**Kick-off: floor-standing six-axis robot arm for machine tending**

Integrators who build machine-tool cells for small and mid-sized shops keep asking us for a long-reach arm that carries a modest load. They want one arm to serve a conveyor and two machines. We plan 400 a year in the middle price range: cost matters, but a stopped cell costs the customer more.

**Work**
- Carries 20 kg at the wrist, tool included. Reaches 2,582 mm from the waist axis to the wrist centre.
- The last three axes carry load moments of 40, 40 and 20 N m.
- The three large axes reach 150°/s and the wrist axes 300°/s, also with the load on.
- The waist covers a full circle.
- Returns to a taught point within 0.2 mm.
- Comes with a pneumatic gripper for parts up to 3.5 kg, which must not drop them if the air fails.

**Fitting in**
- The base, with its connectors, stays within 650 x 650 mm, bolted to a concrete floor.
- The arm weighs at most 600 kg without its cabinet, so that a customer's one-tonne forklift can place it.
- The tool face follows ISO 9409-1-40-4-M6.
- Our existing cabinet supplies 200 V three-phase, 90 V for brakes, 24 V, and 5 V for encoders. The shop supplies air at 6 bar.

**Surroundings**
- Coolant mist and chips, IP54, 0 to 45 °C, two or three shifts.
- Supply cables must not catch on machine doors or lie where chips collect.

**Safety and service**
- The arm holds its pose when power is lost.
- If control fails at full speed, the structure itself must stop each of the three large axes. Parts that are renewed afterwards are acceptable.
- Motors, grease and cables must be reachable with the arm bolted down.

**Design reasoning**

**What 20 kg at 2.6 m asks of each joint**

With the arm stretched level, the flange is 2.58 m from the shoulder, so the payload alone asks 20 x 9.81 x 2.58 = 506 N m. With the arm's own weight I estimate 2,300 N m, to be confirmed by weighing. At the elbow the payload asks 20 x 9.81 x 1.43 = 281 N m, and forearm and wrist add to that. The waist's drive lifts no weight but turns an estimated 450 kg m² at full reach. At 175°/s that is ½ x 450 x 3.05² = 2.1 kJ, which its stop must absorb. At full reach, 0.2 mm is 16 arc seconds at the waist, so the main axes need precision reducers.

**Links, and where the heavy things sit**

The shoulder lies 150 mm ahead of the waist axis, the lower arm is 1,150 mm long, and the forearm runs 1,268 mm from an axis 190 mm above the elbow. Reach is 150 + 1,150 + √(190² + 1,268²) = 2,582 mm.

A forked lower arm would spare the shoulder its overhung load. The shoulder motor is 245 mm long, though, and with its reducer the fork would need some 370 mm between its cheeks. I put the arm on one side, and the reducer's own main bearings carry it. A spring balancer would relieve the motor, but it takes the room behind the shoulder that the arm needs to lean back 90°. I leave it out and pay in motor size.

The three wrist motors could sit at the wrist. At 3.2 kg each they would ask 9.6 x 9.81 x 2.43 = 229 N m of the shoulder there, against about 110 N m at the elbow. Above the elbow they lie almost over its axis and add little to the elbow's load. The price is two long concentric shafts through the forearm.

**Cables through the joints**

A loop outside the elbow is simple, but it catches doors and chips. I use hollow reducers at waist and elbow and run the harness inside, through fixed steel pipes with acetal liners. The motors must then stand off the axis, each with a gear pair: 27 and 93 teeth at 150 mm for the waist, 26 and 92 at 118 mm for the elbow. At the shoulder the motor lies on the axis, so the harness passes round it through a cast duct and enters the arm's hub from outside.

The waist's half turn each way is spread over 450 mm of free harness, 400° a metre, so the cores are loose and fine-stranded. Only air hoses run outside, from the elbow on: a short one to the valve on the elbow's side, and two from there to the gripper.

**Torque and speed, axis by axis**

| Axis | Ratio | Rated / peak, N m | Top speed | Motor then |
|---|---|---|---|---|
| Waist | 120 | 1,960 / 4,900 | 175°/s | 3,500 rpm |
| Shoulder | 129 | 2,900 / 7,800 | 175°/s | 3,760 rpm |
| Elbow | 130 | 830 / 2,450 | 180°/s | 3,900 rpm |
| Roll | 78 | 120 / 370 | 350°/s | 4,560 rpm |
| Bend | 78 | 53 / 151 | 360°/s | 4,690 rpm |
| Twist | 46 | 27 / 69 | 600°/s | 4,620 rpm |

Waist and shoulder each have a 4.5 kW motor, the elbow has 2.5 kW, and each wrist axis 750 W. The main axes and the roll use cycloidal reducers, which take shock. Bend and twist use flat strain wave units, because the wrist must stay slim.

The shoulder is tight. Lifting 2,300 N m at 150°/s takes 2,300 x 2.62 = 6.0 kW, more than the motor's continuous power. Its rated torque ends at 1,450 rpm, or 67°/s.

**Iron below the elbow, aluminium beyond**

At 400 a year, die-casting tools for pieces this large do not pay, and weldments would need many fixtures. The large pieces are sand castings, most of them with 1.2° draft and machined only where something seats.

The base is cast iron; turret and lower arm are ductile iron. The arm is a box about 160 mm deep with 8 mm walls. Even if the shoulder's whole peak reached the section at the service hatch, stress would be about 7.8 x 10⁶ / 169,000 = 46 N/mm², against 145 / 1.5 = 97 for this iron; the hatch's notch and the waist's sideways pull have still to be added. A 25 mm gusset under the motor cover carries the waist's torque from the turret's wall into its table.

From the elbow on, castings are A356, aged to T6. The forearm's bore narrows from 100 to 72 mm at the root, which gives a 23 mm wall where every elbow move bends it. With 15 mm the fillet there would stand at about 0.8 of its fatigue limit; 23 mm bring it to 0.8 x (118⁴ - 88⁴) / (118⁴ - 72⁴) = 0.64. The forearm hangs on two preloaded taper roller bearings with load centres 63 mm apart. The elbow's peak tilts them with about 1,850 N m, or 1,850 / 0.063 = 29 kN each.

**Two shafts inside a slim forearm**

A 28 x 5 mm tube drives the bend, and a 12 mm rod inside it drives the twist. Both are 42CrMo4 and plug into splines at each end, so the wrist pushes on without timing. They turn at 3,000 rpm at most; I estimate that they whirl at 4,900. Mitre gears turn the drives through the corner. Three spur gears outside the left cheek, under a cover, carry the twist past the bend axis. That cheek is a separate piece, because the head goes onto the wrist from the side with both reducers in it.

**Stopping a runaway**

A fixed waist stop would cost some of the full circle. A bar hanging from the turret swings 32° aside at a lug on the base, so the waist passes 180° each way before it locks. The bar is 40 x 30 mm S355, and it folds at about 122 kN and is replaced. The elbow's cast nose meets lugs on the arm through 20 mm polyurethane pads. The shoulder meets rubber buffers, 56 mm across and 25 high.

**Bought parts**

Motors with brakes and absolute encoders, reducers, mitre gears, bearings, seals, connectors, valve and gripper are bought. Four D cells in the base keep the encoder counts. The gripper presses each pad with 350 N. At a friction of 0.3 that holds 210 N against the 34 N of a 3.5 kg part. Its spring alone holds 69 N.

**Building and servicing it**

The order follows the load path: base, waist reducer, turret, shoulder reducer, main motors, lower arm, elbow, gearbox. The shafts are plugged into the gearbox in open view, and the forearm slides over them. The wrist follows, then harness, wrist motors and covers. Each motor comes off from outside once its cover is away. Its brake goes with it, so before the shoulder's or the elbow's comes off, the arm leans forward and the link that it holds is slung from a forklift or hoist. With the lower arm level, its sling near the elbow carries at most 2,300 / 1.15 = 2.0 kN; the forearm's sling goes near the wrist. The wrist's load must come off before a wrist motor does. Fourteen plugs serve the grease baths, and plates or covers open the cable way at every clamp. Four M16 threads in the base take eyebolts.

**Check against the brief**

- Payload and reach: the reach is met, 2,582 mm. The drives hold 20 kg by estimate, with 2,300 of 2,900 N m at the shoulder and 830 - 281 = 549 N m left at the elbow for forearm and wrist. Missed at the foot of the turret's wall, as told below.
- Wrist moments: met, 120, 53 and 27 N m continuous. The flange stands 144 mm from the bend axis, so 40 N m puts the centre of a full 20 kg only 60 mm ahead of the flange. That is the price of a head that folds 140° each way.
- Speed: all axes are geared for it. Missed at the shoulder when it lifts 20 kg at full reach; the other axes under load are to be tested. The shoulder needs a heavier, dearer motor and amplifier for 6.0 kW plus losses, and a deeper cover, as only 6 mm are free behind the present motor; or would the buyer accept a slower lift there?
- Full circle at the waist: met, 360°.
- Repeatability of 0.2 mm: to be tested.
- Gripper: met by calculation at rest, with air and without. In a full-speed swing at full reach, a 3.5 kg part, some 2.9 m from the waist axis, pulls 3.5 x 2.9 x 3.05² = 94 N, more than the spring's 69. If the shop's air fails, the non-return valve in the elbow's air outlet traps the pressure long enough to end the swing: 210 N then stand against √(94² + 34²) = 100 N, to which braking at the waist's peak adds some 3.5 x 2.9 x 4,900 / 450 = 111 N crosswise, 149 N in all; to be tested. Missed if a hose to the gripper tears in such a swing. That takes a pilot-operated check valve in the gripper's closing port, with a vent for service; its place, and a way for its pilot hose past the sleeve's clamp, have to be worked out. Shoulder and elbow swinging down together would turn the forearm at 175 + 180 = 355°/s and pull 3.5 x (1.15 x 3.05² + 1.6 x 6.2²) + 34 = 287 N. So while a part is gripped the controller holds the forearm to 200°/s, which leaves each axis its full speed alone and asks 3.5 x (1.15 x 3.05² + 1.6 x 3.49²) + 34 = 140 N. The bend swinging the same way at 360°/s would turn the hand at 560°/s and raise that to 3.5 x (1.15 x 3.05² + 1.28 x 3.49² + 0.32 x 9.77²) + 34 = 233 N, and the waist adds its own pull. So the controller must also slow any move in which all axes together would ask more than 150 N, braking included; to be tested.
- Base: met, about 576 x 544 mm over sockets and lids, which leaves 74 mm for the plugs at the rear. With the arm across a corner, the shoulder's peak alone pulls the worst M20 floor bolt with 7,800 / 0.66 = 11.8 kN.
- Mass: met by estimate, 534 kg with the tool, which leaves 66 kg for the larger shoulder motor, its absorber and the thicker turret. Their weights aren't known yet and must be kept within that.
- Tool face, supply voltages and air: met. The flange has four M6 on a 40 mm circle, a 50 mm spigot and a 25 mm recess; motors take 200 V, brakes 90, the valve 24 and encoders 5; the gripper works at 6 bar.
- IP54 and 0 to 45 °C: to be tested. Near freezing the elbow's liner loses its press fit, so a snap bead also holds it.
- Two or three shifts: not shown. The life of reducers, bearings and gears has to be worked out for a typical cycle, and the harness tested in twist.
- Cables: met for the arm's own electric cables, which all run inside; those from the cabinet need a guarded way on site. The air outlet points at the valve, so that the hose between them is only 77 mm long and lies close along the elbow's wall; from an outlet that faced rearward it would need a loop that can catch. Missed for the two hoses to the gripper: their loops at forearm root and wrist lie outside and can catch, and cycles that wind the wrist's loop far make it a wear part. Two spring returns on the forearm, one for each loop, must keep them close; their places and their pull have to be worked out, and tested over the full roll and twist.
- Holding without power: every motor has a brake. The shoulder's must hold 2,300 / 129 = 18 N m; to be tested.
- Runaway: missed. The waist's bar takes an estimated 2.7 kJ against 2.1 in the arm, and the drive's spinning parts add to that. The elbow's pads are renewed after a full-speed hit. The shoulder's buffer holds under 61 cm³ of rubber, and I expect it to need more. It must give way to a larger absorber that crushes and is renewed; that, the waist's bar and the elbow's pads have still to be sized for arm, spinning parts and a motor that still pushes. At 122 kN the bar brakes the turret with 122 x 0.24 = 29 kN m, six times the drive's peak; whether the turret's wall, the shoulder's bearings, the lower arm and the floor bolts stand that is also to be calculated. All to be tested.
- Service access: met by layout, but for the shoulder and elbow motors only with the arm slung.
- Price: not costed.

A crack at the forearm's root or at the foot of the turret's wall drops the arm, so both need at least the usual fatigue factor of 1.5. The fillet at the forearm's root has 1 / 0.64 = 1.56. The foot of the turret's wall misses it: an estimated 130 of 145 N/mm² must come down to 145 / 1.5 = 97. How much iron that takes, and where it fits beside the waist's screws and the cable way, has to be worked out. Both places need a load test before release.

The model that follows doesn't have these changes yet: the larger shoulder motor and its cover, the gripper's check valve, the hoses' spring returns, the stops sized for a runaway and the thicker foot of the turret's wall. All of them hold up its release; only the buyer's yes to a slower lift can spare the larger shoulder motor.

design.py (build123d, millimetres) builds the pieces and their assembly, and ends with product, the parts list, where each made piece names the folder of its shop programs. Its other words: bodies: what moves as one, the first standing still; joins: how the copies of a body hold; joints: a tree, each at 0 in the pose drawn; holds_by: the pair that keeps a setting, or hand, or load; couples: gears, screws, belts and cables; followers: pushed along until they touch; order: each copy with the way it comes from, and how far; show: about six seconds of the product at work; stands: false if it is held, hung or bolted down; mounted: what a wall, door or bench holds; pushed: stays until it is moved on; yearly: how many are made in a year; spec: the ratings, loads, sizes and flows of such a product; drives: what moves each axis; tools: tool points with their payload; harnesses: wires and cables with their ends, holds and runs, cut to length. Part 1 of 5:

FILE: design.py
"""Six-axis industrial robot arm: 20 kg at the wrist, 2582 mm reach, with a gripper for machine tending.

Every link has its own frame: X forward along the link, Y to the robot's left, Z up.
Round pieces and plates are built about Z, in the frame of the joint or face that carries them.
"""

import math
from collections import namedtuple
from functools import cache

from build123d import *


# Screws: heads bear at z and point along way; grip is what they pass before the thread; sunk is the counterbore's depth,
# and seat its diameter where that is not the usual one.
Screws = namedtuple("Screws", "size length z grip spots way sunk seat", defaults=(1, 0, None))
# Turned and Bore: from z, steps of (diameter, z at its end); a third number in a bore's step is its lead-in chamfer,
# and leads are the heights of the lead-in cones on a turned piece's two ends.
Turned = namedtuple("Turned", "z outside inside leads", defaults=((), (0, 0)))
Bore = namedtuple("Bore", "frame z steps")
# Port: a grease way, drilled down from a frame at the face of its plug.
Port = namedtuple("Port", "frame depth")
Teeth = namedtuple("Teeth", "module count z0 z1 backlash", defaults=(0.1,))
Socket = namedtuple("Socket", "spot cutout holes")
Key = namedtuple("Key", "width height length in_shaft in_hub")
Motor = namedtuple("Motor", "flange plate pilot circle screw stator brake encoder shaft out key draw socket")
# Reducer: bearing is the bore, outside and width of its two main bearings, and the z of the rear one.
Reducer = namedtuple("Reducer", "outside flange body back end carrier root face sleeve bore tail bearing")
Mitre = namedtuple("Mitre", "module count width bore flat hub back face")
Wave = namedtuple("Wave", "bore outside thick fitted newtons")


def polar(radius, angle):
    return radius * math.cos(math.radians(angle)), radius * math.sin(math.radians(angle))


def ring(diameter, count, first=0):
    return [polar(diameter / 2, first + 360 * k / count) for k in range(count)]


def both_sides(spots):
    return [*spots, *[(u, -v, *more) for u, v, *more in reversed(spots) if v]]


def grid(us, vs):
    return [(u, v) for u in us for v in vs]


def rectangle(u0, u1, v0, v1, radius=0):
    return [(u0, v0, radius), (u1, v0, radius), (u1, v1, radius), (u0, v1, radius)]


LEFT, RIGHT, DOWN = Rot(-90, 0, 0), Rot(90, 0, 0), Rot(180, 0, 0)
FORWARD, REARWARD = Location(Plane.YZ), Location(Plane((0, 0, 0), (0, -1, 0), (-1, 0, 0)))
HERE = Location()
STANDS, HANGS = (Align.CENTER, Align.CENTER, Align.MIN), (Align.CENTER, Align.CENTER, Align.MAX)

# ---- Axes
SHOULDER_AHEAD, SHOULDER_HEIGHT = 150, 565
ARM_LENGTH, ELBOW_OFFSET, FOREARM_LENGTH, FLANGE_REACH = 1150, 190, 1268, 144
LEAN, DIP, ROLL, BEND, TWIST = 52.5, 2.5, 30, 52, 45
ELBOW_RANGE = [-128, 125]
OVERTRAVEL = 2  # from the end of a range to its stop
BASE = Rot(0, 0, 180)
ARM = BASE * Pos(SHOULDER_AHEAD, 0, SHOULDER_HEIGHT) * Rot(0, LEAN - 90, 0)
ELBOW = ARM * Pos(ARM_LENGTH, 0, 0) * Rot(0, 90 - LEAN + DIP, 0)
FOREARM = ELBOW * Pos(0, 0, ELBOW_OFFSET) * Rot(-ROLL, 0, 0)
WRIST = FOREARM * Pos(FOREARM_LENGTH, 0, 0)
HEAD = WRIST * Rot(0, BEND, 0)

# ---- Shop standards
DRAFT, EDGE, SPIGOT_PLAY, LEAD_ANGLE = 1.2, 0.4, 0.04, 25  # lead-in cones to DIN 3760
TIGHT, SNUG, FINE = 0.02, 0.01, 0.005  # the ground seats of large and small inner rings, m5, and of the 8 mm ones, k5
SLIP, ROOMY, END_PLAY = 0.03, 0.06, 0.5  # play in a spline, on milled bores over 200, and behind a floating bearing
SLOT_PLAY = (2, 0.02)  # along and across a slot in which a pin only clocks its piece
PITCH = {3: 0.5, 4: 0.7, 5: 0.8, 6: 1, 8: 1.25, 10: 1.5, 12: 1.75, 16: 2, 20: 2.5}
CLEARANCE = {3: 3.4, 4: 4.5, 5: 5.5, 6: 6.6, 8: 9, 10: 11, 12: 13.5, 16: 17.5, 20: 24}
COUNTERBORE = {3: 6.5, 4: 8, 5: 10, 6: 11, 8: 15, 10: 18, 12: 20, 16: 26, 20: 44}
SCREW_HEAD = {3: (5.5, 2.5), 4: (7, 3), 5: (8.5, 4), 6: (10, 5), 8: (13, 6), 10: (16, 8), 12: (18, 10), 16: (24, 14), 20: (30, 17)}  # ISO 4762
BEARINGS = {688: (8, 16, 5), 698: (8, 19, 6), 6701: (12, 18, 4), 6804: (20, 32, 7), 6805: (25, 37, 7), 6807: (35, 47, 7),
            6810: (50, 65, 7), 6814: (70, 90, 10), 6820: (100, 125, 13), 6905: (25, 42, 9)}
SHEET, PANEL_THICK, COVER_WALL, CAST_PLAY = 3, 6, 5, 2.5

# ---- Motors and reducers
MAIN_MOTOR = Motor(174, 18, 114.3, 200, 12, 170, 40, 35, 32, 40, Key(10, 8, 28, 5, 3.3), 10, 40)
ELBOW_MOTOR = Motor(130, 12, 110, 145, 8, 130, 35, 30, 24, 35, Key(8, 7, 25, 4, 3.3), 8, 23)
WRIST_MOTOR = Motor(80, 8, 70, 90, 5, 95, 35, 30, 16, 35, Key(5, 5, 25, 3, 2.3), 5, 17)
MOTOR_PILOT, SHAFT_SHOULDER, SOCKET_HEIGHT = 3, 5, 12
J1_REDUCER = Reducer(364, 82, 312, 8, 82, 270, -6, 90, 150, 88, -16, (270, 306, 20, -2))
J2_REDUCER = Reducer(334, 23, 290, 10, 85, 250, -8, 95, 56, MAIN_MOTOR.shaft, -38, (250, 278, 18, -2))
J3_REDUCER = Reducer(246, 22, 204, 10, 61, 170, -8, 70, 102, 64, -25, (170, 194, 14, -2))
# The forearm hangs on two preloaded taper roller bearings 32918, back to back, whose load centres lie 63 apart.
J4_REDUCER = Reducer(170, 14, 140, 42, 37, 110, -42, 44, 44, 32, -47, (90, 125, 23, -38))
J4_INPUT_HUB, TAPER_CUP = (65, -35), 18  # the hub that takes the roll wheel, and the width of the bearings' outer rings
J5_REDUCER = Reducer(136, 8, 112, 16, 14, 84, -20, 12, 28.5, 0, -24, None)
J6_REDUCER = Reducer(85, 22, 85, 0, 22, 66, 8, 28, 18, 0, -8, None)
# Each strain wave unit's input shaft carries its mitre gear on two ball bearings, one on each side of the wave generator. The bend's come in its unit.
# The twist's first is shut in between head and reducer case, and takes the thrust both ways; its second floats in the output
J5_INPUT_BEARING, J5_INPUT_BEARINGS_Z, J5_INPUT_THROAT = BEARINGS[6805], (J5_REDUCER.tail, J5_REDUCER.face - BEARINGS[6805][2]), 33
J6_FIXED_Z, J6_FIXED_PLAY, J6_FLOATING_Z, J6_INPUT_THROAT = -BEARINGS[6804][2], 0.1, 17, 29
J5_INPUT = [(J5_INPUT_BEARING[0], J5_REDUCER.face), (J5_REDUCER.sleeve, J5_REDUCER.end)]
J6_INPUT = [(23.5, J6_FIXED_Z), (20 + SNUG, 0), (J6_REDUCER.sleeve, J6_FLOATING_Z - 1), (10.5, J6_FLOATING_Z), (8 + FINE, J6_FLOATING_Z + BEARINGS[688][2])]
# O-rings as (bore, cord). A face ring lies outside screws that stand in the grease, and inside those that come from the air.
FACE_RINGS = {"Waist": (240, 3), "Shoulder": (10, 2), "Elbow": (107, 3), "Roll": (70, 2), "Bend": (54, 1.5), "Twist": (60, 1.5)}
PIPE_RINGS, PIPE_GLAND = {"Waist": (80, 2), "Elbow": (60, 2)}, (3.2, 2.7)  # the gland: over the pipe's diameter, and deep

# ---- Base
BASE_REAR, BASE_FRONT, BASE_HALF = -315, 235, 267.5
BASE_HEIGHT, BASE_CEILING, BASE_WALL, BASE_FOOT, BASE_NOTCH = 148, 128, 18, 30, 80
BASE_PAD, BASE_PAD_TOP, BASE_RIB, BASE_RIB_LOW = 310, 170, 14, 85
FLOOR_SCREWS = Screws(20, 60, BASE_FOOT, BASE_FOOT, grid((BASE_REAR + 38, BASE_FRONT - 38), (38 - BASE_HALF, BASE_HALF - 38)))
PANEL_AT = Pos(BASE_REAR + 6, 0, 74) * REARWARD
PANEL, PANEL_WINDOW = rectangle(-160, 160, -62, 62, 8), rectangle(-140, 140, -44, 44, 12)
PANEL_SCREWS = Screws(6, 16, PANEL_THICK, PANEL_THICK, grid((-150, 0, 150), (-53, 53)))
HATCH_AT = Pos(-60, BASE_HALF - 6, 74) * LEFT
HATCH, HATCH_WINDOW = rectangle(-100, 100, -62, 62, 8), rectangle(-80, 80, -44, 44, 12)
HATCH_SCREWS = Screws(6, 12, SHEET, SHEET, grid((-90, 90), (-53, 53)))
# Bulkhead housings of sizes 24B and 16B lie end to end, so that hoods and levers have room.
SOCKET = {"Power": Socket((-71, -8), 112, 130), "Signal": Socket((85, -8), 82, 103)}
SOCKET_WIDE, SOCKET_DEPTH, MODULE_PITCH = 35, 22, 14.7
POWER_MODULES = [(4, 1, 3)] * 3 + [(2.5, 2, 4)] * 2 + [(1.6, 3, 4)]  # pin, columns and rows of the modules for 40, 16 and 10 A
SOCKET_SCREWS = Screws(4, 10, PANEL_THICK + 4, 4, [spot for (u, v), _, holes in SOCKET.values() for spot in grid((u - holes / 2, u + holes / 2), (v - 16, v + 16))])
BATTERY_AT, BATTERY_BOX, CELL = Pos(-110, 6 - BASE_HALF, 74) * RIGHT, (76, 76, 70), (33, 61)
BATTERY_FLANGE, BATTERY_WINDOW = rectangle(-54, 54, -44, 44, 5), rectangle(-40, 40, -40, 40, 11)
BATTERY_SCREWS = Screws(4, 10, 4, 4, grid((-48, 48), (-30, 30)))
AIR_SPOT, EARTH_SPOT, UNION_HOLE = (12, 30), (-128, 32), 14
EYE_THREADS, EYE_BOSS = Screws(16, 27, BASE_HEIGHT, 0, grid((-200, 120), (-228, 228))), (62, 104)  # for DIN 580 eyebolts, which come out once it stands

# ---- The waist's stop: a bar on the turret's right swings aside at a lug on the base's left, and so lets it turn a little past 180 degrees each way
BASE_SLOT, BASE_STOP, BASE_LUG = 8, (150, 56, 22), (36, 55)  # the slot's depth, the foot in it, and the lug on that: long and high
BASE_STOP_AT = Pos(0, 232, BASE_HEIGHT - BASE_SLOT)
BASE_STOP_SCREWS, BASE_STOP_BOSS = Screws(12, 25, 9, 9, grid((-60, -34, 34, 60), (0,)), sunk=14), (rectangle(-84, 84, 188, 270, 8), 108)
STOP_FACE, SWING_HEIGHT, SWING, SWING_PLAY = 227, 280, 32, 0.5
SWING_AT = Pos(0, -STOP_FACE, SWING_HEIGHT) * RIGHT
SWING_BAR = (40, 115, 30)  # wide, long below its pin, thick
SWING_PIN, SWING_PINS = (20, 80), [(0, 0), (-46, 4), (46, 4)]  # the bar's pivot and the block's dowels
SWING_PIN_SUNK, SWING_PIN_HOLE = 36, 20.1  # all three are tight in the turret, and the block slides over them
SWING_PIN_ROOM = SWING_PIN[1] - SWING_PIN_SUNK + SWING_PLAY  # the block's blind holes shut them in
SWING_BLOCK, SWING_SEAT, SWING_BOSS = rectangle(-92, 92, -35, 28, 8), rectangle(-98, 110, -40, 31, 10), rectangle(-100, 100, 240, 319)
SWING_SCREWS = Screws(16, 70, 50, 50, [(-76, 0), (76, 0)])

# ---- Waist
TABLE_UNDER, TABLE_RIM, TABLE_TOP, TABLE_FLANGE, TABLE_DRUM = 255, 280, 330, 450, 392
J1_AT = Pos(0, 0, TABLE_UNDER) * DOWN
J1_WHEEL_TEETH, J1_PINION_TEETH = Teeth(2.5, 93, -35, -13), Teeth(2.5, 27, 31, 55)
J1_MOTOR_ANGLE, J1_MOTOR_TURN, J1_MOTOR_FACE = 120, 12, -67
J1_CARRIER_SCREWS = Screws(16, 100, 12, J1_REDUCER.face - 12, ring(212, 9), way=-1, sunk=20)
J1_CASE_SCREWS = Screws(12, 65, -47, 47, [polar(170, a) for a in (20, 34, 48, 62, 76, 90, 148, 160, 210, 240, 252, 285, 300, 315, 330)], way=-1, sunk=40)
J1_WHEEL_SCREWS = Screws(6, 20, -28, 12, ring(134, 6), way=-1, sunk=8)
J1_PIPE_SCREWS = Screws(6, 16, 84, 6, ring(102, 4, 45), way=-1)
J1_WHEEL = Turned(-52, [(100 + TIGHT, -39), (108, -35), (237.5, -13)], [(88, -16), (150 + SPIGOT_PLAY, -13)])
J1_PINION = Turned(SHAFT_SHOULDER, [(52, 31), (72.5, 55)], [(32.02, 41), (44, 55)])
J1_PIPE = Turned(-68, [(80, 84), (120, 90), (80 - SPIGOT_PLAY, 102)], [(70, 102)], leads=(2.25, 0))
J1_LINER = Turned(-85, [(78, J1_PIPE.z), (70.1, -38), (68, 132)], [(62, 132)])  # it keeps the harness off steel and iron
LINER_EDGE = 1.2
J1_BEARING_Z, J1_SEAL_Z = -52, -64

# ---- Turret and shoulder
WALL_IN, WALL_SIDE, WALL_OUT, LEDGE_IN, LEDGE = 5, 26, 35, -22, 18
SHOULDER_BOSS, MOTOR_PAD = 342, 92
J2_ON_TURRET, J2_ON_ARM = Pos(SHOULDER_AHEAD, WALL_OUT, SHOULDER_HEIGHT) * LEFT, Pos(0, WALL_OUT, 0) * LEFT
J2_MOTOR_FACE = -43
# It draws the reducer's input gear onto the motor shaft's shoulder with 40 kN: friction carries 108 N m against a peak of 76
J2_DRAW_SCREWS = Screws(MAIN_MOTOR.draw, 80, 59, 59 - J2_MOTOR_FACE - MAIN_MOTOR.out, [(0, 0)], sunk=11)
J2_CASE_SCREWS = Screws(12, 40, J2_REDUCER.flange, J2_REDUCER.flange, ring(312, 16, 16))
HUB_FLOOR = 162
J2_SMALL_SCREWS = Screws(10, 45, 122, 27, both_sides([polar(113, a) for a in (41, 54, 67, 80, 93, 160, 173)]), sunk=6)
J2_LARGE_SCREWS = Screws(16, 50, 122, 27, both_sides([polar(86, a) for a in (50, 70, 170)]), sunk=6)
# The motor cover's side view; the third number is the taper of the face that starts at that corner.
HOOD_OUTLINE = [(215, 314, 2), (300, 480, 2), (300, 630, 2), (250, 686, 3), (22, 686, 5), (-250, 594, 14), (-258, 520, 8), (-228, 314, 0)]
HOOD_RIM, HOOD_END, HOOD_RADIUS, HOOD_WALL, SHELF_UNDER = WALL_IN - 3.2, -266, 22, 7, 308
RIM_STRIP, SKIRT_STRIP, SKIRT_HEIGHT = (5, 6), (4, 8), 314  # foam, thick and wide, under the cover's rim and inside its skirt
WALL_REAR = [(-259, 594), (-268, 520), (-229, 304)]
HOOD_SEATS = {1: (30, 120), 4: (12, 100, 195)}  # the two faces on which it is screwed down, and where along them
BRACE_THICK, BRACE_TOE, BRACE_LEAN = 25, -110, 18  # a gusset under the motor cover takes the waist's torque from the wall's front into the table
TOWER, TOWER_OUT, TOWER_TOP = (-128, -12), 68, 556
CHANNEL, CHANNEL_FLOOR, CHANNEL_TOP, CHANNEL_END = (-128, -8), 330, 412, 276
DRAIN, TURRET_DRAINS = 8, [(-180, 110), (180, 110), (-145, -240), (180, -230)]
CUP_PLUG_LENGTH = 3.5  # DIN 443 plugs shut the drains that lead inside, once the castings are washed
CABLE_WAY = (-104, -36)  # inside of tower and channel
# Over the waist's bore the wall is hollowed to a rounded ramp, so that the twisting harness touches no iron; a rib makes up for it outside
RAMP_FOOT, RAMP_LEAN, RAMP_EDGES = CHANNEL_FLOOR + 8, 18, (12, 8)
RAMP_PLAN, RAMP_RIB = [(-60, -30), (63, -30), (27, 46, 30), (-60, 46)], rectangle(-20, 64, 300, 480, 10)
TOWER_PLATE_AT = Pos(-70, TOWER_OUT, 486) * LEFT
TOWER_PLATE, TOWER_SCREWS = rectangle(-54, 54, -66, 66, 5), Screws(6, 12, SHEET, SHEET, grid((-44, 44), (-55, 55)))
CHANNEL_PLATE_AT = Pos(-70, 186, CHANNEL_TOP)
CHANNEL_PLATE, CHANNEL_SCREWS = rectangle(-56, 56, -90, 88, 5), Screws(6, 12, SHEET, SHEET, grid((-44, 44), (-72, 72)))
CAP_AT, CAP_BLOCK = Pos(-72, 55, 586), (-112, -32)
BUFFER, BUFFER_STUD = (56, 25), Screws(10, 12, 0, 0, [(0, 0)])
BUFFER_FACE = 184
BUFFER_BOSSES = [(rectangle(162, BUFFER_FACE, 270, 392, 2), 89), (rectangle(110, 180, 310, 388, 4), 70)]  # from the side, and how far left
BUFFERS_AT = [CAP_AT, Pos(BUFFER_FACE, WALL_IN, 360) * Rot(0, 0, DRAFT) * Pos(0, 53, 0) * FORWARD]  # the shoulder's stops
DUCT_DEEP, DUCT_COVER_DEEP, DUCT_SCALLOP = 18, 32, 20
DUCT_ANGLE, DUCT_RUN, DUCT_HALF, DUCT_FLANGE = 49.5, 150, 65, 16
DUCT_FOOT = (-130, 318, 428)  # rear, bottom and top of the duct's lower end
DUCT_AT = Pos(0, CHANNEL_END, 0) * LEFT
DUCT_SCREWS = Screws(8, 20, 7, 7, [(-114, -350), (-114, -396), (-22, -350), (-22, -396)], sunk=12)

# ---- Lower arm: rows of (along, inner face, outer face, half width)
ARM_ROWS = [(60, 126, 246, 80), (290, 122, 246, 81), (935, 126, 229, 79), (962, 126, 224, 83), (1000, 147, 217, 92), (1040, 147, 209, 99)]
ARM_PARTING, ARM_CORNER, ARM_WALL = HUB_FLOOR, 14, 8
HUB_RADIUS, HUB_IN, HUB_OUT, FLARE_END = 161, 95, 205, 305
HUB_POCKET, POCKET_END, HUB_RIB, RIB_ANGLE, NECK_HALF = 143, 103, 14, 120, 50
CABLE_BOSS, CABLE_BOSS_END = 69, 274
CABLE_MOUTH, V_RING, V_RING_GROOVE = 96, (110, 6.5), (8, 6)  # a V-ring VL-110 lies in the boss's end and wipes the duct
V_RING_AT = Pos(0, CABLE_BOSS_END - V_RING_GROOVE[1], 0) * LEFT
SHOULDER_LUG, SHOULDER_LUG_END = [(172, -51.5, 6), (256, -51.5, 6), (256, -86, 8), (199, -109, 10), (162, -74.5, 6)], 45  # it meets the buffers
ARM_GATE = (610, -82)  # the pad on the underside at which it is poured
ARM_DRAINS = [(180, -30), (180, 30), (1057, -20), (1057, 20)]  # through the inner wall
ARM_PLATE_AT = Pos(186, 251, 0) * LEFT
ARM_PLATE, ARM_WINDOW = rectangle(-77, 77, -73, 73, 5), rectangle(-52, 52, -50, 50, 14)
ARM_PLATE_SCREWS = Screws(6, 12, SHEET, SHEET, grid((-64, 64), (-62, 62)))
ARM_HATCH_AT = Pos(780, 120, 0) * RIGHT  # over the harness's clamp
ARM_HATCH, ARM_HATCH_WINDOW = rectangle(-60, 60, -54, 54, 8), rectangle(-40, 40, -40, 40, 14)
ARM_HATCH_SCREWS = Screws(6, 12, SHEET, SHEET, grid((-50, 50), (-44, 44)))
TOP_HUB = both_sides([(1028, -101, 8), (1112, -120, 120), (1218, -103, 110), (1278, -40, 80)])
TOP_HUB_IN, TOP_HUB_OUT, TOP_HUB_FLOOR = 145, 211, 166
HUB_EAR = [(1240, -66, 4), (1302, -26, 20), (1302, 28, 10), (1240, 42, 4)]  # on the top hub's nose, from the side
HUB_COVER_AT = Pos(ARM_LENGTH, 218, 0) * LEFT
HUB_COVER = both_sides([(-112, -68, 10), (-41, -110, 40), (58, -91, 50), (119, -35, 30)])
HUB_WINDOW = both_sides([(-100, -42, 25), (-36, -88, 50), (46, -78, 50), (90, -32, 50)])
HUB_COVER_SCREWS = Screws(6, 12, SHEET, SHEET, both_sides([(-102, 62), (-40, 97), (52, 81), (107, 30)]))
HUB_SPARE_SCREWS = Screws(6, 10, TOP_HUB_OUT - HUB_COVER_AT.position.Y, 0, [*both_sides([(-93, 93)]), (139, 21)])  # they shut the threads for a hose bracket

# ---- Elbow
ELBOW_LEFT, ELBOW_HALF, ELBOW_FRONT, ELBOW_PARTING = 80, 120, 104, 50
RIM = [(ELBOW_FRONT, 300), (-124, 140), (-292, 79)]  # the cover's seat, from the side
RIM_TAIL, TUB_HEEL, TUB_WALL, ELBOW_WALL, CHIN = (-212, -200), (-243, -73), 12, 24, 76
BROW = [(-320, 54), (-118, 124, 10), (-88, 140, 10), (48, 140, 10), (ELBOW_FRONT + 7, 78, 4)]  # the overhang's underside
FRONT_WINDOW = [(46, -102, 8), (46, -8, 10), (93, -8, 8), (93, 85, 12), (-93, 85, 12), (-93, -8, 8), (-69, -8, 10), (-69, -102, 8)]
ELBOW_BOSS, ELBOW_DECK = 256, 18  # the gear housing round J3, and its inner face
GUSSET = [(-300, 90), (-244, 90), (-166, -22, 5), (-268, -34, 5)]  # under the brow's tail; two facets run from its tip to its foot
GUSSET_TIP, GUSSET_FOOT = (-262, 100, 68), [(-166, 78, -22), (-200, 80, -22), (-250, 72, -34)]
PINION_BULGE, BULGE_TOP, BULGE_WEB = 96, 92, [(-156, 20, 6), (-100, 20, 6), (-100, 143, 4), (-156, 119, 4)]
J3_ON_ELBOW, J3_ON_ARM = Pos(0, ELBOW_LEFT, 0) * LEFT, Pos(ARM_LENGTH, ELBOW_LEFT, 0) * LEFT
J3_WHEEL_TEETH, J3_PINION_TEETH = Teeth(2, 92, -38, -22), Teeth(2, 26, 23, 41)
J3_MOTOR_ANGLE, J3_MOTOR_FACE = 188, ELBOW_DECK - ELBOW_LEFT
J3_CASE_SCREWS = Screws(10, 40, J3_REDUCER.flange, J3_REDUCER.flange, ring(226, 16, J3_MOTOR_ANGLE)[1:])
J3_CARRIER_SCREWS = Screws(12, 35, TOP_HUB_FLOOR - ELBOW_LEFT, 16, ring(134, 8, 22.5))
J3_WHEEL_SCREWS = Screws(5, 16, -32, 7, ring(90, 6), way=-1, sunk=7)
J3_PIPE_SCREWS = Screws(5, 12, 90, 4, ring(76, 4, 45))
J3_WHEEL = Turned(-51, [(70 + TIGHT, -41), (76, -38), (188, -22)], [(63, -25), (102 + SPIGOT_PLAY, -22)])
J3_PINION = Turned(SHAFT_SHOULDER, [(40, 23), (56, 41)], [(24.02, 36), (34, 41)])
J3_PIPE = Turned(-69, [(60 - SPIGOT_PLAY, 86), (90, 90)], [(52, 90)], leads=(2, 0))
LINER_BEAD = 52.8  # it snaps out behind the pipe's end, and keeps the level liner in when the cold loosens its seat
J3_LINER = Turned(-74, [(LINER_BEAD, J3_PIPE.z - END_PLAY), (50, 60), (52.1, 90), (62, 94)], [(44, 94)], leads=(LINER_EDGE, 0))
J3_BEARING_Z, J3_SEAL_Z = -51, -62.5
SEAL_BOSS, SEAL_BOSS_END = 98, ELBOW_DECK - 6  # on the deck: its shoulder backs the pipe's seal against the grease
ELBOW_HOOD = [(100, 289), (-108, 289), (-157, 255), (-226, 120)]
ELBOW_HOOD_HALF = 101
SIDE_COVER_AT = Pos(-78, 2 - ELBOW_HALF, 18) * RIGHT
SIDE_WINDOW, SIDE_COVER_DEEP = (120, 70), 72
SIDE_COVER_SCREWS = Screws(5, 16, 5, 5, [*grid((-85, 85), (-79, 79)), (-130, 0), (130, 0)], sunk=3)
# The elbow's stop is a nose of the housing, whose two radial faces meet lugs on the lower arm through polyurethane pads, all in plain compression.
# The drive's peak puts 16 kN on a pad. An overrun at full speed, 316 J, squeezes it with about 65 kN, and it is then renewed.
STOP_ANGLES, STOP_ROOT, STOP_TIP, STOP_TOP = (56, 44.5), 130, 210, 151
STOP_IN, STOP_OUT = 86, 143  # it stands out from the housing's side, so that the lugs pass over the brow
STOP_NOSE = [(*polar(STOP_ROOT, STOP_ANGLES[0]), 3), (*polar(STOP_ROOT, STOP_ANGLES[1]), 3), (*polar(STOP_TIP, STOP_ANGLES[1]), 3),
             (146, STOP_TOP, 3), (STOP_TOP / math.tan(math.radians(STOP_ANGLES[0])), STOP_TOP, 3)]
STOP_FACES_AT = [LEFT * Rot(0, 0, -angle) for angle in STOP_ANGLES]
STOP_PAD, STOP_PAD_RADII = (70, 20, 20), (142, 169)
# Each lug is drawn in the frame that its face of the stop has there; the first carries the second pad
ELBOW_LUGS_AT = [Pos(ARM_LENGTH, 0, 0) * Rot(0, 90 - LEAN + DIP + limit + math.copysign(OVERTRAVEL, limit), 0) * face for limit, face in zip(ELBOW_RANGE, STOP_FACES_AT)]
LUG_FACE, LUG_TIP = STOP_PAD[2] - (ARM_PARTING - ELBOW_PARTING) * math.tan(math.radians(DRAFT)), STOP_OUT - STOP_PAD[1]
ELBOW_LUGS = [[(106, -LUG_FACE, 2), (178, -LUG_FACE, 2), (170, -64, 8), (100, -52, 8)], [(118, LUG_FACE, 3), (182, LUG_FACE, 3), (176, 40, 12), (152, 80, 8), (112, 60, 8)]]
STOP_PADS = [frame * Pos(radius, face, parting) * Rot(DRAFT * lean, 0, 0) * Pos(0, 0, (LUG_TIP + STOP_OUT) / 2 - parting) * LEFT
             for frame, radius, face, parting, lean in ((ELBOW * STOP_FACES_AT[1], STOP_PAD_RADII[1], 0, ELBOW_PARTING, 1),
                                                        (ARM * ELBOW_LUGS_AT[0], STOP_PAD_RADII[0], -LUG_FACE, ARM_PARTING, -1))]

# ---- Wrist gearbox, in the roll reducer's frame
ROLL_SEAT = 218
J4_ON_FOREARM = Pos(ROLL_SEAT, 0, 0) * FORWARD
J4_ON_ELBOW = Pos(0, 0, ELBOW_OFFSET) * J4_ON_FOREARM
GEARBOX_BACK, GEARBOX_PLATE, GEARBOX_DRUM = ELBOW_FRONT - ROLL_SEAT, 20, 178
GEARBOX_OUTLINE = [(76, -112, 14), (82, -33, 2), (117, -33, 6), (117, 70, 10), (86, 104, 12), (-86, 104, 12), (-117, 70, 10), (-117, -34, 12), (-96, -112, 14)]
GEARBOX_SCREWS = Screws(10, 35, GEARBOX_BACK + 18, 18, [*grid((-105, 105), (-18, 56)), (-84, -94), (62, -94)], sunk=4)
GEARBOX_DOWELS, DOWEL, DOWEL_SLOT_DEEP = grid((-106, 106), (18,)), (8, 20), 11  # the first locates the gearbox; the second clocks it, in a slot
SUPPORT_RIB, SUPPORT_RIB_AT = rectangle(-20, 0, -15.5, 15.5, 3), Rot(0, 0, 169) * Pos(95, 0, GEARBOX_BACK)  # it carries the clamp at the hose sleeve's start
GEARBOX_SUPPORT_AT = SUPPORT_RIB_AT * Rot(0, -DRAFT, 0) * Pos(0, 0, 77) * Rot(0, 90, 0)
WRIST_MOTOR_ANGLE = {4: 140, 5: 247, 6: 40}  # the lowest motor draws out past the elbow's gear housing
WRIST_WHEEL_TEETH = {4: Teeth(1.5, 50, -56, -44), 5: Teeth(1.5, 50, -75, -64), 6: Teeth(1.5, 50, -88, -78)}
WRIST_PINION_TEETH = {axis: Teeth(1.5, 32, teeth.z0 - GEARBOX_BACK - 1, teeth.z1 - GEARBOX_BACK + 1) for axis, teeth in WRIST_WHEEL_TEETH.items()}
WRIST_PINION = {axis: Turned(SHAFT_SHOULDER, [(32, teeth.z0), (51, teeth.z1)], [(16.02, 36), (24, teeth.z1)]) for axis, teeth in WRIST_PINION_TEETH.items()}
TUBE_SPLINE, TUBE_SPLINE_BORE, ROD_SPLINE, ROD_SPLINE_BORE = (0.8, 29), 21.7, (0.5, 22), 10.1  # involute splines: module and teeth
J4_WHEEL = Turned(-56, [(78, -44)], [(47, -49), (43, -47), (J4_INPUT_HUB[0] + SPIGOT_PLAY, -44)])
J5_WHEEL = Turned(-75, [(78, -64), (38.5, -56), (35 + SNUG, -49)], [(32, -68), (29, -66), (TUBE_SPLINE_BORE, -49)])
J6_WHEEL = Turned(-99, [(20 + SNUG, -92), (23.5, -88), (78, -78), (23.5, -75), (20 + SNUG, -68), (16, -22)], [(13, -55), (ROD_SPLINE_BORE, -22)])
J4_CASE_SCREWS = Screws(6, 25, J4_REDUCER.flange, J4_REDUCER.flange, ring(158, 12, 15))
J4_WHEEL_SCREWS = Screws(4, 16, J4_WHEEL.z, 9, ring(56, 6), way=-1)
J4_OUTPUT_SCREWS = Screws(8, 30, J4_REDUCER.face + 20, 20, ring(94, 12))

# ---- Forearm
COLLAR, TUBE, TUBE_WALL, TUBE_ROOT, TUBE_FLANGE, TUBE_BAND, WRIST_SEAT = 158, 116, 7, 90, 22, 36, -150
# Every move of the elbow bends the root to and fro, so the wall thickens inward there: its bore, and where it starts and ends its taper
ROOT_BORE, ROOT_TAPER, ROOT_FILLET = 72, (132, 192), 5
WRIST_Z = FOREARM_LENGTH - ROLL_SEAT
TUBE_END = WRIST_Z + WRIST_SEAT
WRIST_SPIGOT, FOREARM_THROAT, TUBE_TAIL, TUBE_NOSE = 72, 46, TUBE_ROOT - 5, TUBE_END + 6  # a spigot at each end, so that all is turned on the centre
ADAPTER = Turned(40, [(COLLAR, TUBE_ROOT)], [(J4_REDUCER.carrier, J4_REDUCER.face), (42, 52), (38, 55), (42, 64), (112, TUBE_ROOT)])
TUBE_SCREWS = Screws(8, 35, TUBE_ROOT + TUBE_FLANGE, TUBE_FLANGE, ring(142, 10))
# The bend tube runs in two bearings, in adapter and wrist body, and the twist rod in two in the tube; both plug into splines at each end.
# They turn at 3000 rpm at most; tube and rod together whirl at 4900
TUBE_BEARINGS_Z, ROD_BEARINGS_Z = (ADAPTER.inside[2][1], TUBE_NOSE + 2), (270, 620)
DRIVE_TUBE = Turned(-65.5, [(24.8, 36), (25 + SNUG, ADAPTER.inside[3][1]), (28, TUBE_BEARINGS_Z[1]), (25 + SNUG, TUBE_NOSE + 12), (24.8, WRIST_Z - 96.5)],
                    [(18, WRIST_Z - 96.5)], leads=(1.6, 1.6))
DRIVE_ROD = Turned(-49, [(12 - SPIGOT_PLAY, WRIST_Z - 78.5)], leads=(1.2, 1.2))
TUBE_SPLINES = [Teeth(*TUBE_SPLINE, DRIVE_TUBE.z, -49, SLIP), Teeth(*TUBE_SPLINE, WRIST_Z - 118, DRIVE_TUBE.outside[-1][1], SLIP)]
ROD_SPLINES = [Teeth(*ROD_SPLINE, DRIVE_ROD.z, -33.5, SLIP), Teeth(*ROD_SPLINE, WRIST_Z - 94, DRIVE_ROD.outside[-1][1], SLIP)]
RUN_OUT = 12  # the neck behind a spline, for the hob
SEAL_SLEEVE = Turned(38, [(30, TUBE_BEARINGS_Z[0])], [(25 - SNUG, TUBE_BEARINGS_Z[0])], leads=(1.4, 0))  # the seal's land; the spline passes clear of the lip
SUPPORT_SPOTS, SUPPORT_SEAT, SUPPORT_RISE, SLEEVE = (385, 730), 60, 26, 31  # the hose supports along the forearm
SUPPORT_SCREWS = Screws(4, 8, 3, 3, [(-27, 0), (27, 0)])
# A clamp on the forearm's side leads the sleeve out of the way of the head as it folds back
SIDE_PAD, SIDE_PAD_WIDE, SIDE_PAD_AT = rectangle(46, 72, -36, 10, 3), 27, Rot(0, 0, ROLL) * Pos(0, 0, 827)
SLEEVE_CLAMP_AT = SIDE_PAD_AT * Rot(0, 0, 15) * Pos(63.5, 0, 0) * Rot(0, 90, 0)

# ---- Wrist
BODY_HALF, BODY_BARREL, NECK_THICK, BODY_FLANGE, CHAMBER = 38, 42, 46, 18, 52
WRIST_SCREWS = Screws(6, 30, WRIST_SEAT + 17, 17, [polar(49, a) for a in (-14, 14, 166, 194, 90, 270)], sunk=45)
WRIST_SCREW_SEATS = [WRIST_SCREWS._replace(spots=WRIST_SCREWS.spots[:4], seat=18), WRIST_SCREWS._replace(spots=WRIST_SCREWS.spots[4:], seat=13)]
LARGE_MITRE, SMALL_MITRE = Mitre(1.5, 30, 8, 22, 10, 28.5, 34, 18.5), Mitre(1.25, 20, 5, 8, 3.3, 10.5, 22, 10)
# Mitre gears are pressed on over a flat. Each small one is also clamped by a screw and washer, under which its shaft ends short.
END_WASHER, SHAFT_SHORT, RING_SPACER = (4.3, 11, 1.5), 0.5, (8.1, 10.5)
MITRE_SCREWS, MITRE_NOSE = Screws(4, 8, END_WASHER[2] - SMALL_MITRE.face, END_WASHER[2] + SHAFT_SHORT, [(0, 0)]), SMALL_MITRE.face + SHAFT_SHORT
# Shims are chosen from 0.3 to 0.7 at assembly: one behind each mitre gear sets its backlash, and one under each circlip takes up the play that is left.
SHIM, LARGE_SHIM = 0.5, (22.1, 28)
CIRCLIP_GROOVE, CIRCLIP_Z, CIRCLIP_NOSE = (21, 1.3), SHIM - LARGE_MITRE.face, 15.2  # DIN 471 22 x 1.2 keeps each large one
# In each pair of bearings the one at the mitre gear lies on a shoulder and takes the gear's thrust; the other's outer ring floats on a wave washer.
WAVE_WASHERS = {698: Wave(15.3, 18.6, 0.25, 1, 25), 688: Wave(12.8, 15.6, 0.2, 0.9, 20), 6805: Wave(32, 36.6, 0.4, 1.7, 60)}
WAVE_SQUEEZE, BEND_SPACER = 0.2, (25.1, 28.5)
PAIRS_Z = {698: (SMALL_MITRE.back, 50), 688: (-70, -SMALL_MITRE.back - BEARINGS[688][2]), 6805: (-66, -LARGE_MITRE.back - BEARINGS[6805][2])}
PAIR_GAPS = {size: (low + BEARINGS[size][2], high) for size, (low, high) in PAIRS_Z.items()}  # a spacer fills it between the inner rings
GEAR_SHAFT_SEATS = [(19, PAIR_GAPS[698][0]), (15, PAIR_GAPS[698][1] - WAVE_WASHERS[698].fitted)]
J5_SPINDLE = Turned(-118, [(35, -68), (28.5, PAIRS_Z[6805][0]), (25 + SNUG, -LARGE_MITRE.back - SHAFT_SHORT), (22 + SNUG, -CIRCLIP_NOSE)],
                    [(TUBE_SPLINE_BORE, PAIRS_Z[688][0]), (16, PAIR_GAPS[688][0] + WAVE_WASHERS[688].fitted), (13, PAIR_GAPS[688][1]),
                     (16, -SMALL_MITRE.back), (17.5, -CIRCLIP_NOSE)])
J6_SPINDLE = Turned(-94, [(19, -72), (10.5, PAIRS_Z[688][0]), (8 + FINE, -MITRE_NOSE)], [(ROD_SPLINE_BORE, -75), (0, -MITRE_NOSE)])
SPLINED_BORES = {"Bend wheel": Teeth(*TUBE_SPLINE, J5_WHEEL.z, J5_WHEEL.inside[-1][1], 0), "Twist wheel": Teeth(*ROD_SPLINE, *[z for _, z in J6_WHEEL.inside], 0),
                 "Bend spindle": Teeth(*TUBE_SPLINE, J5_SPINDLE.z, TUBE_SPLINES[1].z1 - WRIST_Z + END_PLAY, 0),
                 "Twist spindle": Teeth(*ROD_SPLINE, J6_SPINDLE.z, ROD_SPLINES[1].z1 - WRIST_Z + END_PLAY, 0)}
CHEEK_IN, CHEEK_OUT, CROSS_AXIS, BRIDGE_NOSE = 42, 58, 70, 20
J6_SEAT, HEAD_CUP, HEAD_END = 100, 98, 112
J5_AT, J6_AT = Pos(0, -CHEEK_OUT, 0) * RIGHT, Pos(J6_SEAT, 0, 0) * FORWARD
# The bend reducer's output is screwed from the left, through the barrel, and clocked by a dowel.
J5_HUB_SCREWS = Screws(6, 70, J5_REDUCER.root - 59, 59, both_sides([polar(34, a) for a in (64, 116)]), way=-1, sunk=17)
J5_DOWEL, J5_DOWEL_AT = (6, 12), Pos(-34, 0, J5_REDUCER.root)
J5_CASE_SCREWS = Screws(5, 25, 16, 16, ring(124, 8, 22.5))
BEND_COVER = Turned(J5_REDUCER.flange, [(136, 16), (112, 22)], [(112, 14.5), (100, 18), (0, 22)])
J6_CASE_SCREWS = Screws(4, 30, J6_REDUCER.flange, J6_REDUCER.flange, ring(77, 8, 22.5))
TRUNNION = Turned(22, [(30 - SPIGOT_PLAY, 33), (68, 37), (50 - SNUG, 59.5)], [*GEAR_SHAFT_SEATS, (19, 59.5)], leads=(0, 1.8))
TRUNNION_SCREWS = Screws(4, 12, TRUNNION.outside[1][1], 4, both_sides([polar(30, a) for a in (38, 142)]))
CHEEK_SEAL, CHEEK_SEAL_Z, CHEEK_BEARING_Z = (50, 62, 5), 43, 48.5
CHEEK_SCREWS, CHEEK_SEAT = Screws(5, 25, 52, 52 - CHEEK_IN, both_sides([(75, 20.5)]), sunk=6), rectangle(36, 98, -45, 45, 10)
SIDE_TEETH = {name: Teeth(1, count, 61, 69) for name, count in (("first", 44), ("idler", 35), ("last", 26))}
GEAR_SHAFT = {name: Turned(MITRE_NOSE, [(8 + FINE, 56), (11.5, 61), (SIDE_TEETH[name].count + 2, 69)]) for name in ("first", "last")}
IDLER_AXIS = (SIDE_TEETH["first"].count + SIDE_TEETH["idler"].count) / 2
IDLER = Turned(61, [(37, 69)], [(16, 62), (19 - SNUG, 69)])
IDLER_RING_TOP = IDLER.inside[0][1] + BEARINGS[698][2]
IDLER_PIN = Turned(47, [(8.03, CHEEK_OUT), (11.5, IDLER.inside[0][1]), (8 + FINE, IDLER_RING_TOP - SHAFT_SHORT)])  # pressed into a reamed hole
IDLER_SCREWS = MITRE_SCREWS._replace(z=IDLER_RING_TOP + END_WASHER[2])
CARTRIDGE = Turned(22, [(29, 24), (30.05, CHEEK_IN), (34, 45), (30 - SPIGOT_PLAY, 56)], [*GEAR_SHAFT_SEATS, (19, 56)])  # still tight in a warm head
CHEEK_SLOT = (31, 30)  # the trunnion's bearing alone centres the cheek; this slot over the cartridge only clocks it
CHEEK = both_sides([(-45.6, 0), (-45, -22, 8), (-22, -45, 8), (34, -45, 8), (95, -24, 10), (95.6, 0)])
GEAR_COVER_TOP, GEAR_COVER_CREASE, GEAR_COVER_LOW = 96, 34, 75
GEAR_COVER_SCREWS = Screws(4, 45, GEAR_COVER_TOP - 1, GEAR_COVER_TOP - 1 - CHEEK_OUT, both_sides([(-36, 19), (27, 38)]), sunk=2)
GEAR_COVER_TIP_SCREWS = Screws(4, 25, GEAR_COVER_LOW, GEAR_COVER_LOW - CHEEK_OUT, both_sides([(86, 19)]), sunk=8)
END_CAP = (55, 26, 6, 0.3)  # bore, seat, width, oversize

# ---- Tool flange to ISO 9409-1-40-4-M6
FLANGE_FACE = FLANGE_REACH - J6_SEAT
TOOL_FLANGE = Turned(25, [(40 - SPIGOT_PLAY, 28), (66, 33), (49.98, FLANGE_FACE)], [(0, FLANGE_FACE - 6), (25, FLANGE_FACE)])  # 7 of the spigot stand free of the screw heads
FLANGE_SCREWS = Screws(4, 12, 33, 5, ring(58, 8, 22.5))
TOOL_SCREWS = Screws(6, 20, FLANGE_FACE + 12, 12, ring(40, 4, 45), sunk=80)
TOOL_PIN, TOOL_PIN_SPOT = (6, 12), (20, 0)  # the recess centres the tool; the pin clocks it, in a slot

# ---- Tool
WEDGE_ANGLE, WEDGE_RISE, WEDGE_FOOT, WEDGE_WIDTH = 45, 46, 32, 96
GRIPPER_AT = Pos(0, 0, FLANGE_FACE + WEDGE_RISE) * Rot(0, WEDGE_ANGLE, 0)
GRIPPER, JAW, JAW_OFFSET, JAW_STROKE = (110, 96, 76), (34, 30, 16), 32, 10
GRIPPER_SCREWS = Screws(6, 70, 60, 60, grid((-24, 24), (-38, 38)), sunk=17)
FINGER_LENGTH, FINGER_WIDTH, FINGER_THICK, FINGER_FOOT = 112, 68, 14, 12
FINGER_SCREWS = Screws(6, 20, FINGER_FOOT, FINGER_FOOT, [(-6, -8), (-6, 8)])
FINGER_PAD, FINGER_PAD_SCREWS = (44, 56, 8), Screws(6, 20, FINGER_THICK, FINGER_THICK, [(0, 0)])
FINGER_PAD_AT = Pos(JAW[0] / 2 - FINGER_THICK, 0, FINGER_LENGTH - 26) * FORWARD
PAD_TOE, PAD_TOOTH, PAD_GROOVE = -14, 3, 1.3  # the pads are serrated and hardened: pitch and depth
PAD_GROOVES = range(PAD_TOE + 4, PAD_TOE + FINGER_PAD[1] - 3, PAD_TOOTH)
GRIPPER_PORTS = [(u, -GRIPPER[1] / 2 - 14, 22) for u in (-44, 44)]
GRIPPER_SUPPORT_AT = Pos(0, -GRIPPER[1] / 2, GRIPPER[2] / 2) * RIGHT * Rot(0, 0, 90)  # the clamp at the hose sleeve's end
VALVE_AT, VALVE, VALVE_SOCKET = Pos(42, 2 - ELBOW_HALF, 170) * RIGHT, (84, 40, 24), (0, 8)  # its plug draws out through the wall
VALVE_SCREWS = Screws(4, 35, VALVE[2], VALVE[2], [(-32, -14), (32, 14)])
AIR_OUTLET_AT = Pos(-92, 2 - ELBOW_HALF, 128) * RIGHT * Rot(0, 0, 230)  # its mouth points up and ahead to the valve, so that the hose needs no loop

# ---- Harness clamps, the bundle along Y, and plugs; except for the lower arm's plugs
LARGE_CLAMP, SMALL_CLAMP, CLAMP_BAND, CLAMP_TAB = 26, 18, 2.8, 2.2
CLAMP_SCREWS = {d: Screws(6, length, CLAMP_TAB, CLAMP_TAB, [(d / 2 + 10, 0)]) for d, length in ((LARGE_CLAMP, 12), (SMALL_CLAMP, 12), (SLEEVE, 10))}
BASE_CLAMP_AT = Pos(-150, 0, 100) * DOWN * Rot(0, 0, 90)
TURRET_CLAMP_POST = 28
TURRET_CLAMP_AT = Pos(0, WALL_IN - TURRET_CLAMP_POST, 600) * RIGHT
CHANNEL_CLAMP_AT = Pos(-78, 192, CHANNEL_FLOOR + 24)
ARM_CLAMPS_AT = [Pos(215, 176, 0) * LEFT * Rot(0, 0, 90), ARM_HATCH_AT * Pos(0, 0, -76) * Rot(0, 0, 90)]
ELBOW_CLAMP_AT = Pos(46, -48, 62) * RIGHT * Rot(0, 0, 180)
# Earth points of plate, base and lower arm; turret and elbow are earthed through their motors.
EARTH_SCREWS, EARTH_BOSS = Screws(6, 8, 1, 1, [(0, 0)]), 22
PANEL_EARTH_AT, BASE_EARTH_AT, ARM_EARTH_AT = Pos(*EARTH_SPOT) * DOWN, Pos(-215, 125, BASE_CEILING - 10) * DOWN, Pos(165, 176, 28) * LEFT
HUB_COVER_PLUG, HUB_COVER_HOLE = (47, -60), 8
PLUG, PLUG_PITCH, PLUG_LENGTH, PLUG_THREAD, PLUG_SUNK = 8, 1, 8, 13, 6  # DIN 906 M8 x 1, without its taper
HUB_RIBS_AT, CARRIER_PORT = [LEFT * Rot(0, 0, side * RIB_ANGLE) for side in (-1, 1)], 113
# Each bath has two ports: new grease goes in at one, and drives the old out at the other. The waist's lie above and below its reducer.
BASE_PORT_AT, BASE_WAY_RADIUS = Rot(0, 0, 140) * Pos(0, 0, 157), 68
PORTS = {
    "Base": [Port(BASE_PORT_AT * Pos(BASE_PAD / 2 - 4, 0, 0) * FORWARD, BASE_PAD / 2 - BASE_WAY_RADIUS)],
    "Turret": [Port(Rot(0, 0, 165) * Pos(TABLE_DRUM / 2 - 1, 0, 287) * FORWARD, 76)],
    "Lower arm": [Port(rib * Pos(HUB_POCKET, 0, HUB_OUT + 2), 22) for rib in HUB_RIBS_AT],
    "Elbow housing": [Port(J3_ON_ELBOW * Rot(0, 0, angle) * Pos(ELBOW_BOSS / 2 - 1, 0, -34) * FORWARD, 33) for angle in (60, 120)],
    "Gearbox": [Port(Rot(0, 0, angle) * Pos(GEARBOX_DRUM / 2 - 2, 0, -52) * FORWARD, 48) for angle in (0, 200)],
    "Wrist body": [Port(side * Pos(0, 0, BODY_BARREL - 0.5), 19) for side in (HERE, DOWN)],
    "Wrist head": [Port(Pos(CROSS_AXIS + 6, 15, 0) * side * Pos(0, 0, 27), 18) for side in (HERE, DOWN)],
    "Gear cover": [Port(Pos(u, v, 67) * Rot(0, 0, angle) * FORWARD, 17) for u, v, angle in ((-45, 0, 180), (60, 35.2, 71))],
}
# From the shoulder reducer's two ports up the hub's ribs to its plugs.
HUB_WAYS, HUB_WAY = [Port(rib * Pos(CARRIER_PORT, 0, WALL_OUT + J2_REDUCER.face) * Rot(0, 26.5, 0) * DOWN, 67) for rib in HUB_RIBS_AT], 6
HUB_WAY_SPOT = (8, 2.5)  # a spot face square to each slanted way starts its drill; it lies inside the port's O-ring

BASE_WAY = Port(BASE_PORT_AT * Pos(BASE_WAY_RADIUS, 0, 8), 8)  # from under the waist reducer down to its port

# ---- Zero marks: a pair of drilled spots lines up at each axis when the lower arm is upright and forearm and wrist point ahead
MARK, MARK_DEPTH, WAIST_MARK = 2.5, 2, Rot(0, 0, 120) * Pos(TABLE_FLANGE / 2, 0, 0)
MARKS = {
    "Base": [WAIST_MARK * Pos(0, 0, BASE_HEIGHT)],
    "Turret": [WAIST_MARK * Pos(0, 0, TABLE_UNDER + 6) * FORWARD, Pos(SHOULDER_AHEAD + SHOULDER_BOSS / 2 - 1, WALL_OUT - 5, SHOULDER_HEIGHT) * FORWARD],
    "Lower arm": [Pos(0, HUB_IN + 9, 1 - HUB_RADIUS) * DOWN, Pos(HUB_EAR[1][0], TOP_HUB_IN + 8, 0) * FORWARD],
    "Elbow housing": [Pos(0, ELBOW_HALF - 2, BROW[2][1] + 20) * LEFT],
    "Gearbox": [Pos(2.5 - GEARBOX_DRUM / 2, 0, -5) * REARWARD],
    "Forearm adapter": [Pos(-COLLAR / 2, 0, ADAPTER.z + 5) * REARWARD],
    "Wrist body": [Pos(-J5_REDUCER.outside / 2 - 4, 1.5 - BODY_HALF, 0) * RIGHT],
    "Wrist head": [Pos(-J5_REDUCER.outside / 2, -CHEEK_IN - 5, 0) * REARWARD, Pos(HEAD_END - 4, 0, -HEAD_CUP / 2) * DOWN],
    "Tool flange": [Pos(0, -J6_REDUCER.carrier / 2, J6_REDUCER.face + 2.5) * RIGHT],
}


# ---- Features that many pieces share

def outline(corners):
    """A sketch through corners (u, v) or (u, v, radius)."""
    turn = sum(a[0] * b[1] - b[0] * a[1] for a, b in zip(corners, [*corners[1:], corners[0]]))
    with BuildSketch() as shape:
        Polygon(*[c[:2] for c in corners[::1 if turn > 0 else -1]], align=None)
        for u, v, *radius in corners:
            if any(radius):
                fillet(shape.vertices().sort_by_distance((u, v, 0))[0], radius[0])
    return shape.sketch


def disc(diameter, centre=(0, 0)):
    with BuildSketch() as shape:
        with Locations(centre):
            Circle(diameter / 2)
    return shape.sketch


def pin_slot(diameter, centre):
    with BuildSketch() as shape:
        with Locations(centre):
            SlotOverall(*[diameter + play for play in SLOT_PLAY])
    return shape.sketch


def grown(sketch, by):
    with BuildSketch() as shape:
        add(sketch)
        offset(amount=by)
    return shape.sketch


def prism(sketch, z0, z1, frame=HERE):
    with BuildPart() as solid:
        extrude(Pos(0, 0, z0) * sketch, z1 - z0, dir=(0, 0, 1))
    return frame * solid.part


def drafted(sketch, z0, z1, parting, edges=(0, 0), frame=HERE, draft=DRAFT):
    """A cast lump from z0 to z1 that is widest at the parting; edges are the radii round its two ends."""
    parting = min(max(parting, z0), z1)
    face = Pos(0, 0, parting) * sketch.face()
    with BuildPart() as lump:
        if z1 > parting:
            extrude(face, z1 - parting, taper=draft)
        if z0 < parting:
            extrude(-face, parting - z0, taper=draft)
        for end, radius in zip((0, -1), edges):
            if radius:
                fillet(lump.faces().sort_by(Axis.Z)[end].edges(), radius)
    return frame * lump.part


def side_view(corners):
    """A sketch for the frame LEFT from corners (x, z)."""
    return outline([(x, -z, *more) for x, z, *more in corners])


def side_plane(a, b, y=0, taper=0):
    """The face through corners a and b of an anticlockwise side view at y, which leans in toward the right by taper."""
    along = Vector(b[0] - a[0], 0, b[1] - a[1]).normalized()
    out = Vector(along.Z, -math.tan(math.radians(taper)), -along.X)
    return Plane((a[0], y, a[1]), along, out)


def plane_through(a, b, c):
    return Plane(a, z_dir=(Vector(b) - Vector(a)).cross(Vector(c) - Vector(a)))


def and_mirrored(plane):
    flip = lambda v: (v.X, -v.Y, v.Z)
    return [plane, Plane(flip(plane.origin), z_dir=flip(plane.z_dir))]


def faceted(planes, inset=0, radius=0):
    """The body behind all the planes, with rounded creases."""
    with BuildPart() as body:
        Box(2000, 2000, 2000)
        for plane in planes:
            split(bisect_by=plane.offset(-inset), keep=Keep.BOTTOM)
        if radius:
            fillet(body.edges(), radius)
    return body.part


def spun(points, frame=HERE):
    """A body of revolution about Z through points (radius, z)."""
    with BuildPart() as body:
        revolve(Plane.XZ * outline(points), Axis.Z)
    return frame * body.part


def stepped(z, steps):
    points = []
    for diameter, end, *_ in steps:
        points += [(diameter / 2, z), (diameter / 2, end)]
        z = end
    return points


def half_section(piece, edge=EDGE):
    """A turned piece's half section, with its outer corners chamfered."""
    outside = stepped(piece.z, piece.outside)
    corners = outside + stepped(piece.z, piece.inside or [(0, piece.outside[-1][1])])[::-1]
    leads, points = dict(zip((outside[0], outside[-1]), piece.leads)), []
    for before, corner, after in zip([corners[-1], *corners], corners, [*corners[1:], corners[0]]):
        back, on = Vector(before) - Vector(corner), Vector(after) - Vector(corner)
        if lead := leads.get(corner):
            points += [tuple(Vector(corner) + way.normalized() * lead / (math.tan(math.radians(LEAD_ANGLE)) if way.Y else 1))[:2] for way in (back, on)]
        elif corner[0] and on.cross(back).Z > 0 and min(back.length, on.length) > 2 * edge:
            points += [tuple(Vector(corner) + way.normalized() * edge)[:2] for way in (back, on)]
        else:
            points.append(corner)
    return points


def turned(piece, edge=EDGE):
    return spun(half_section(piece, edge))
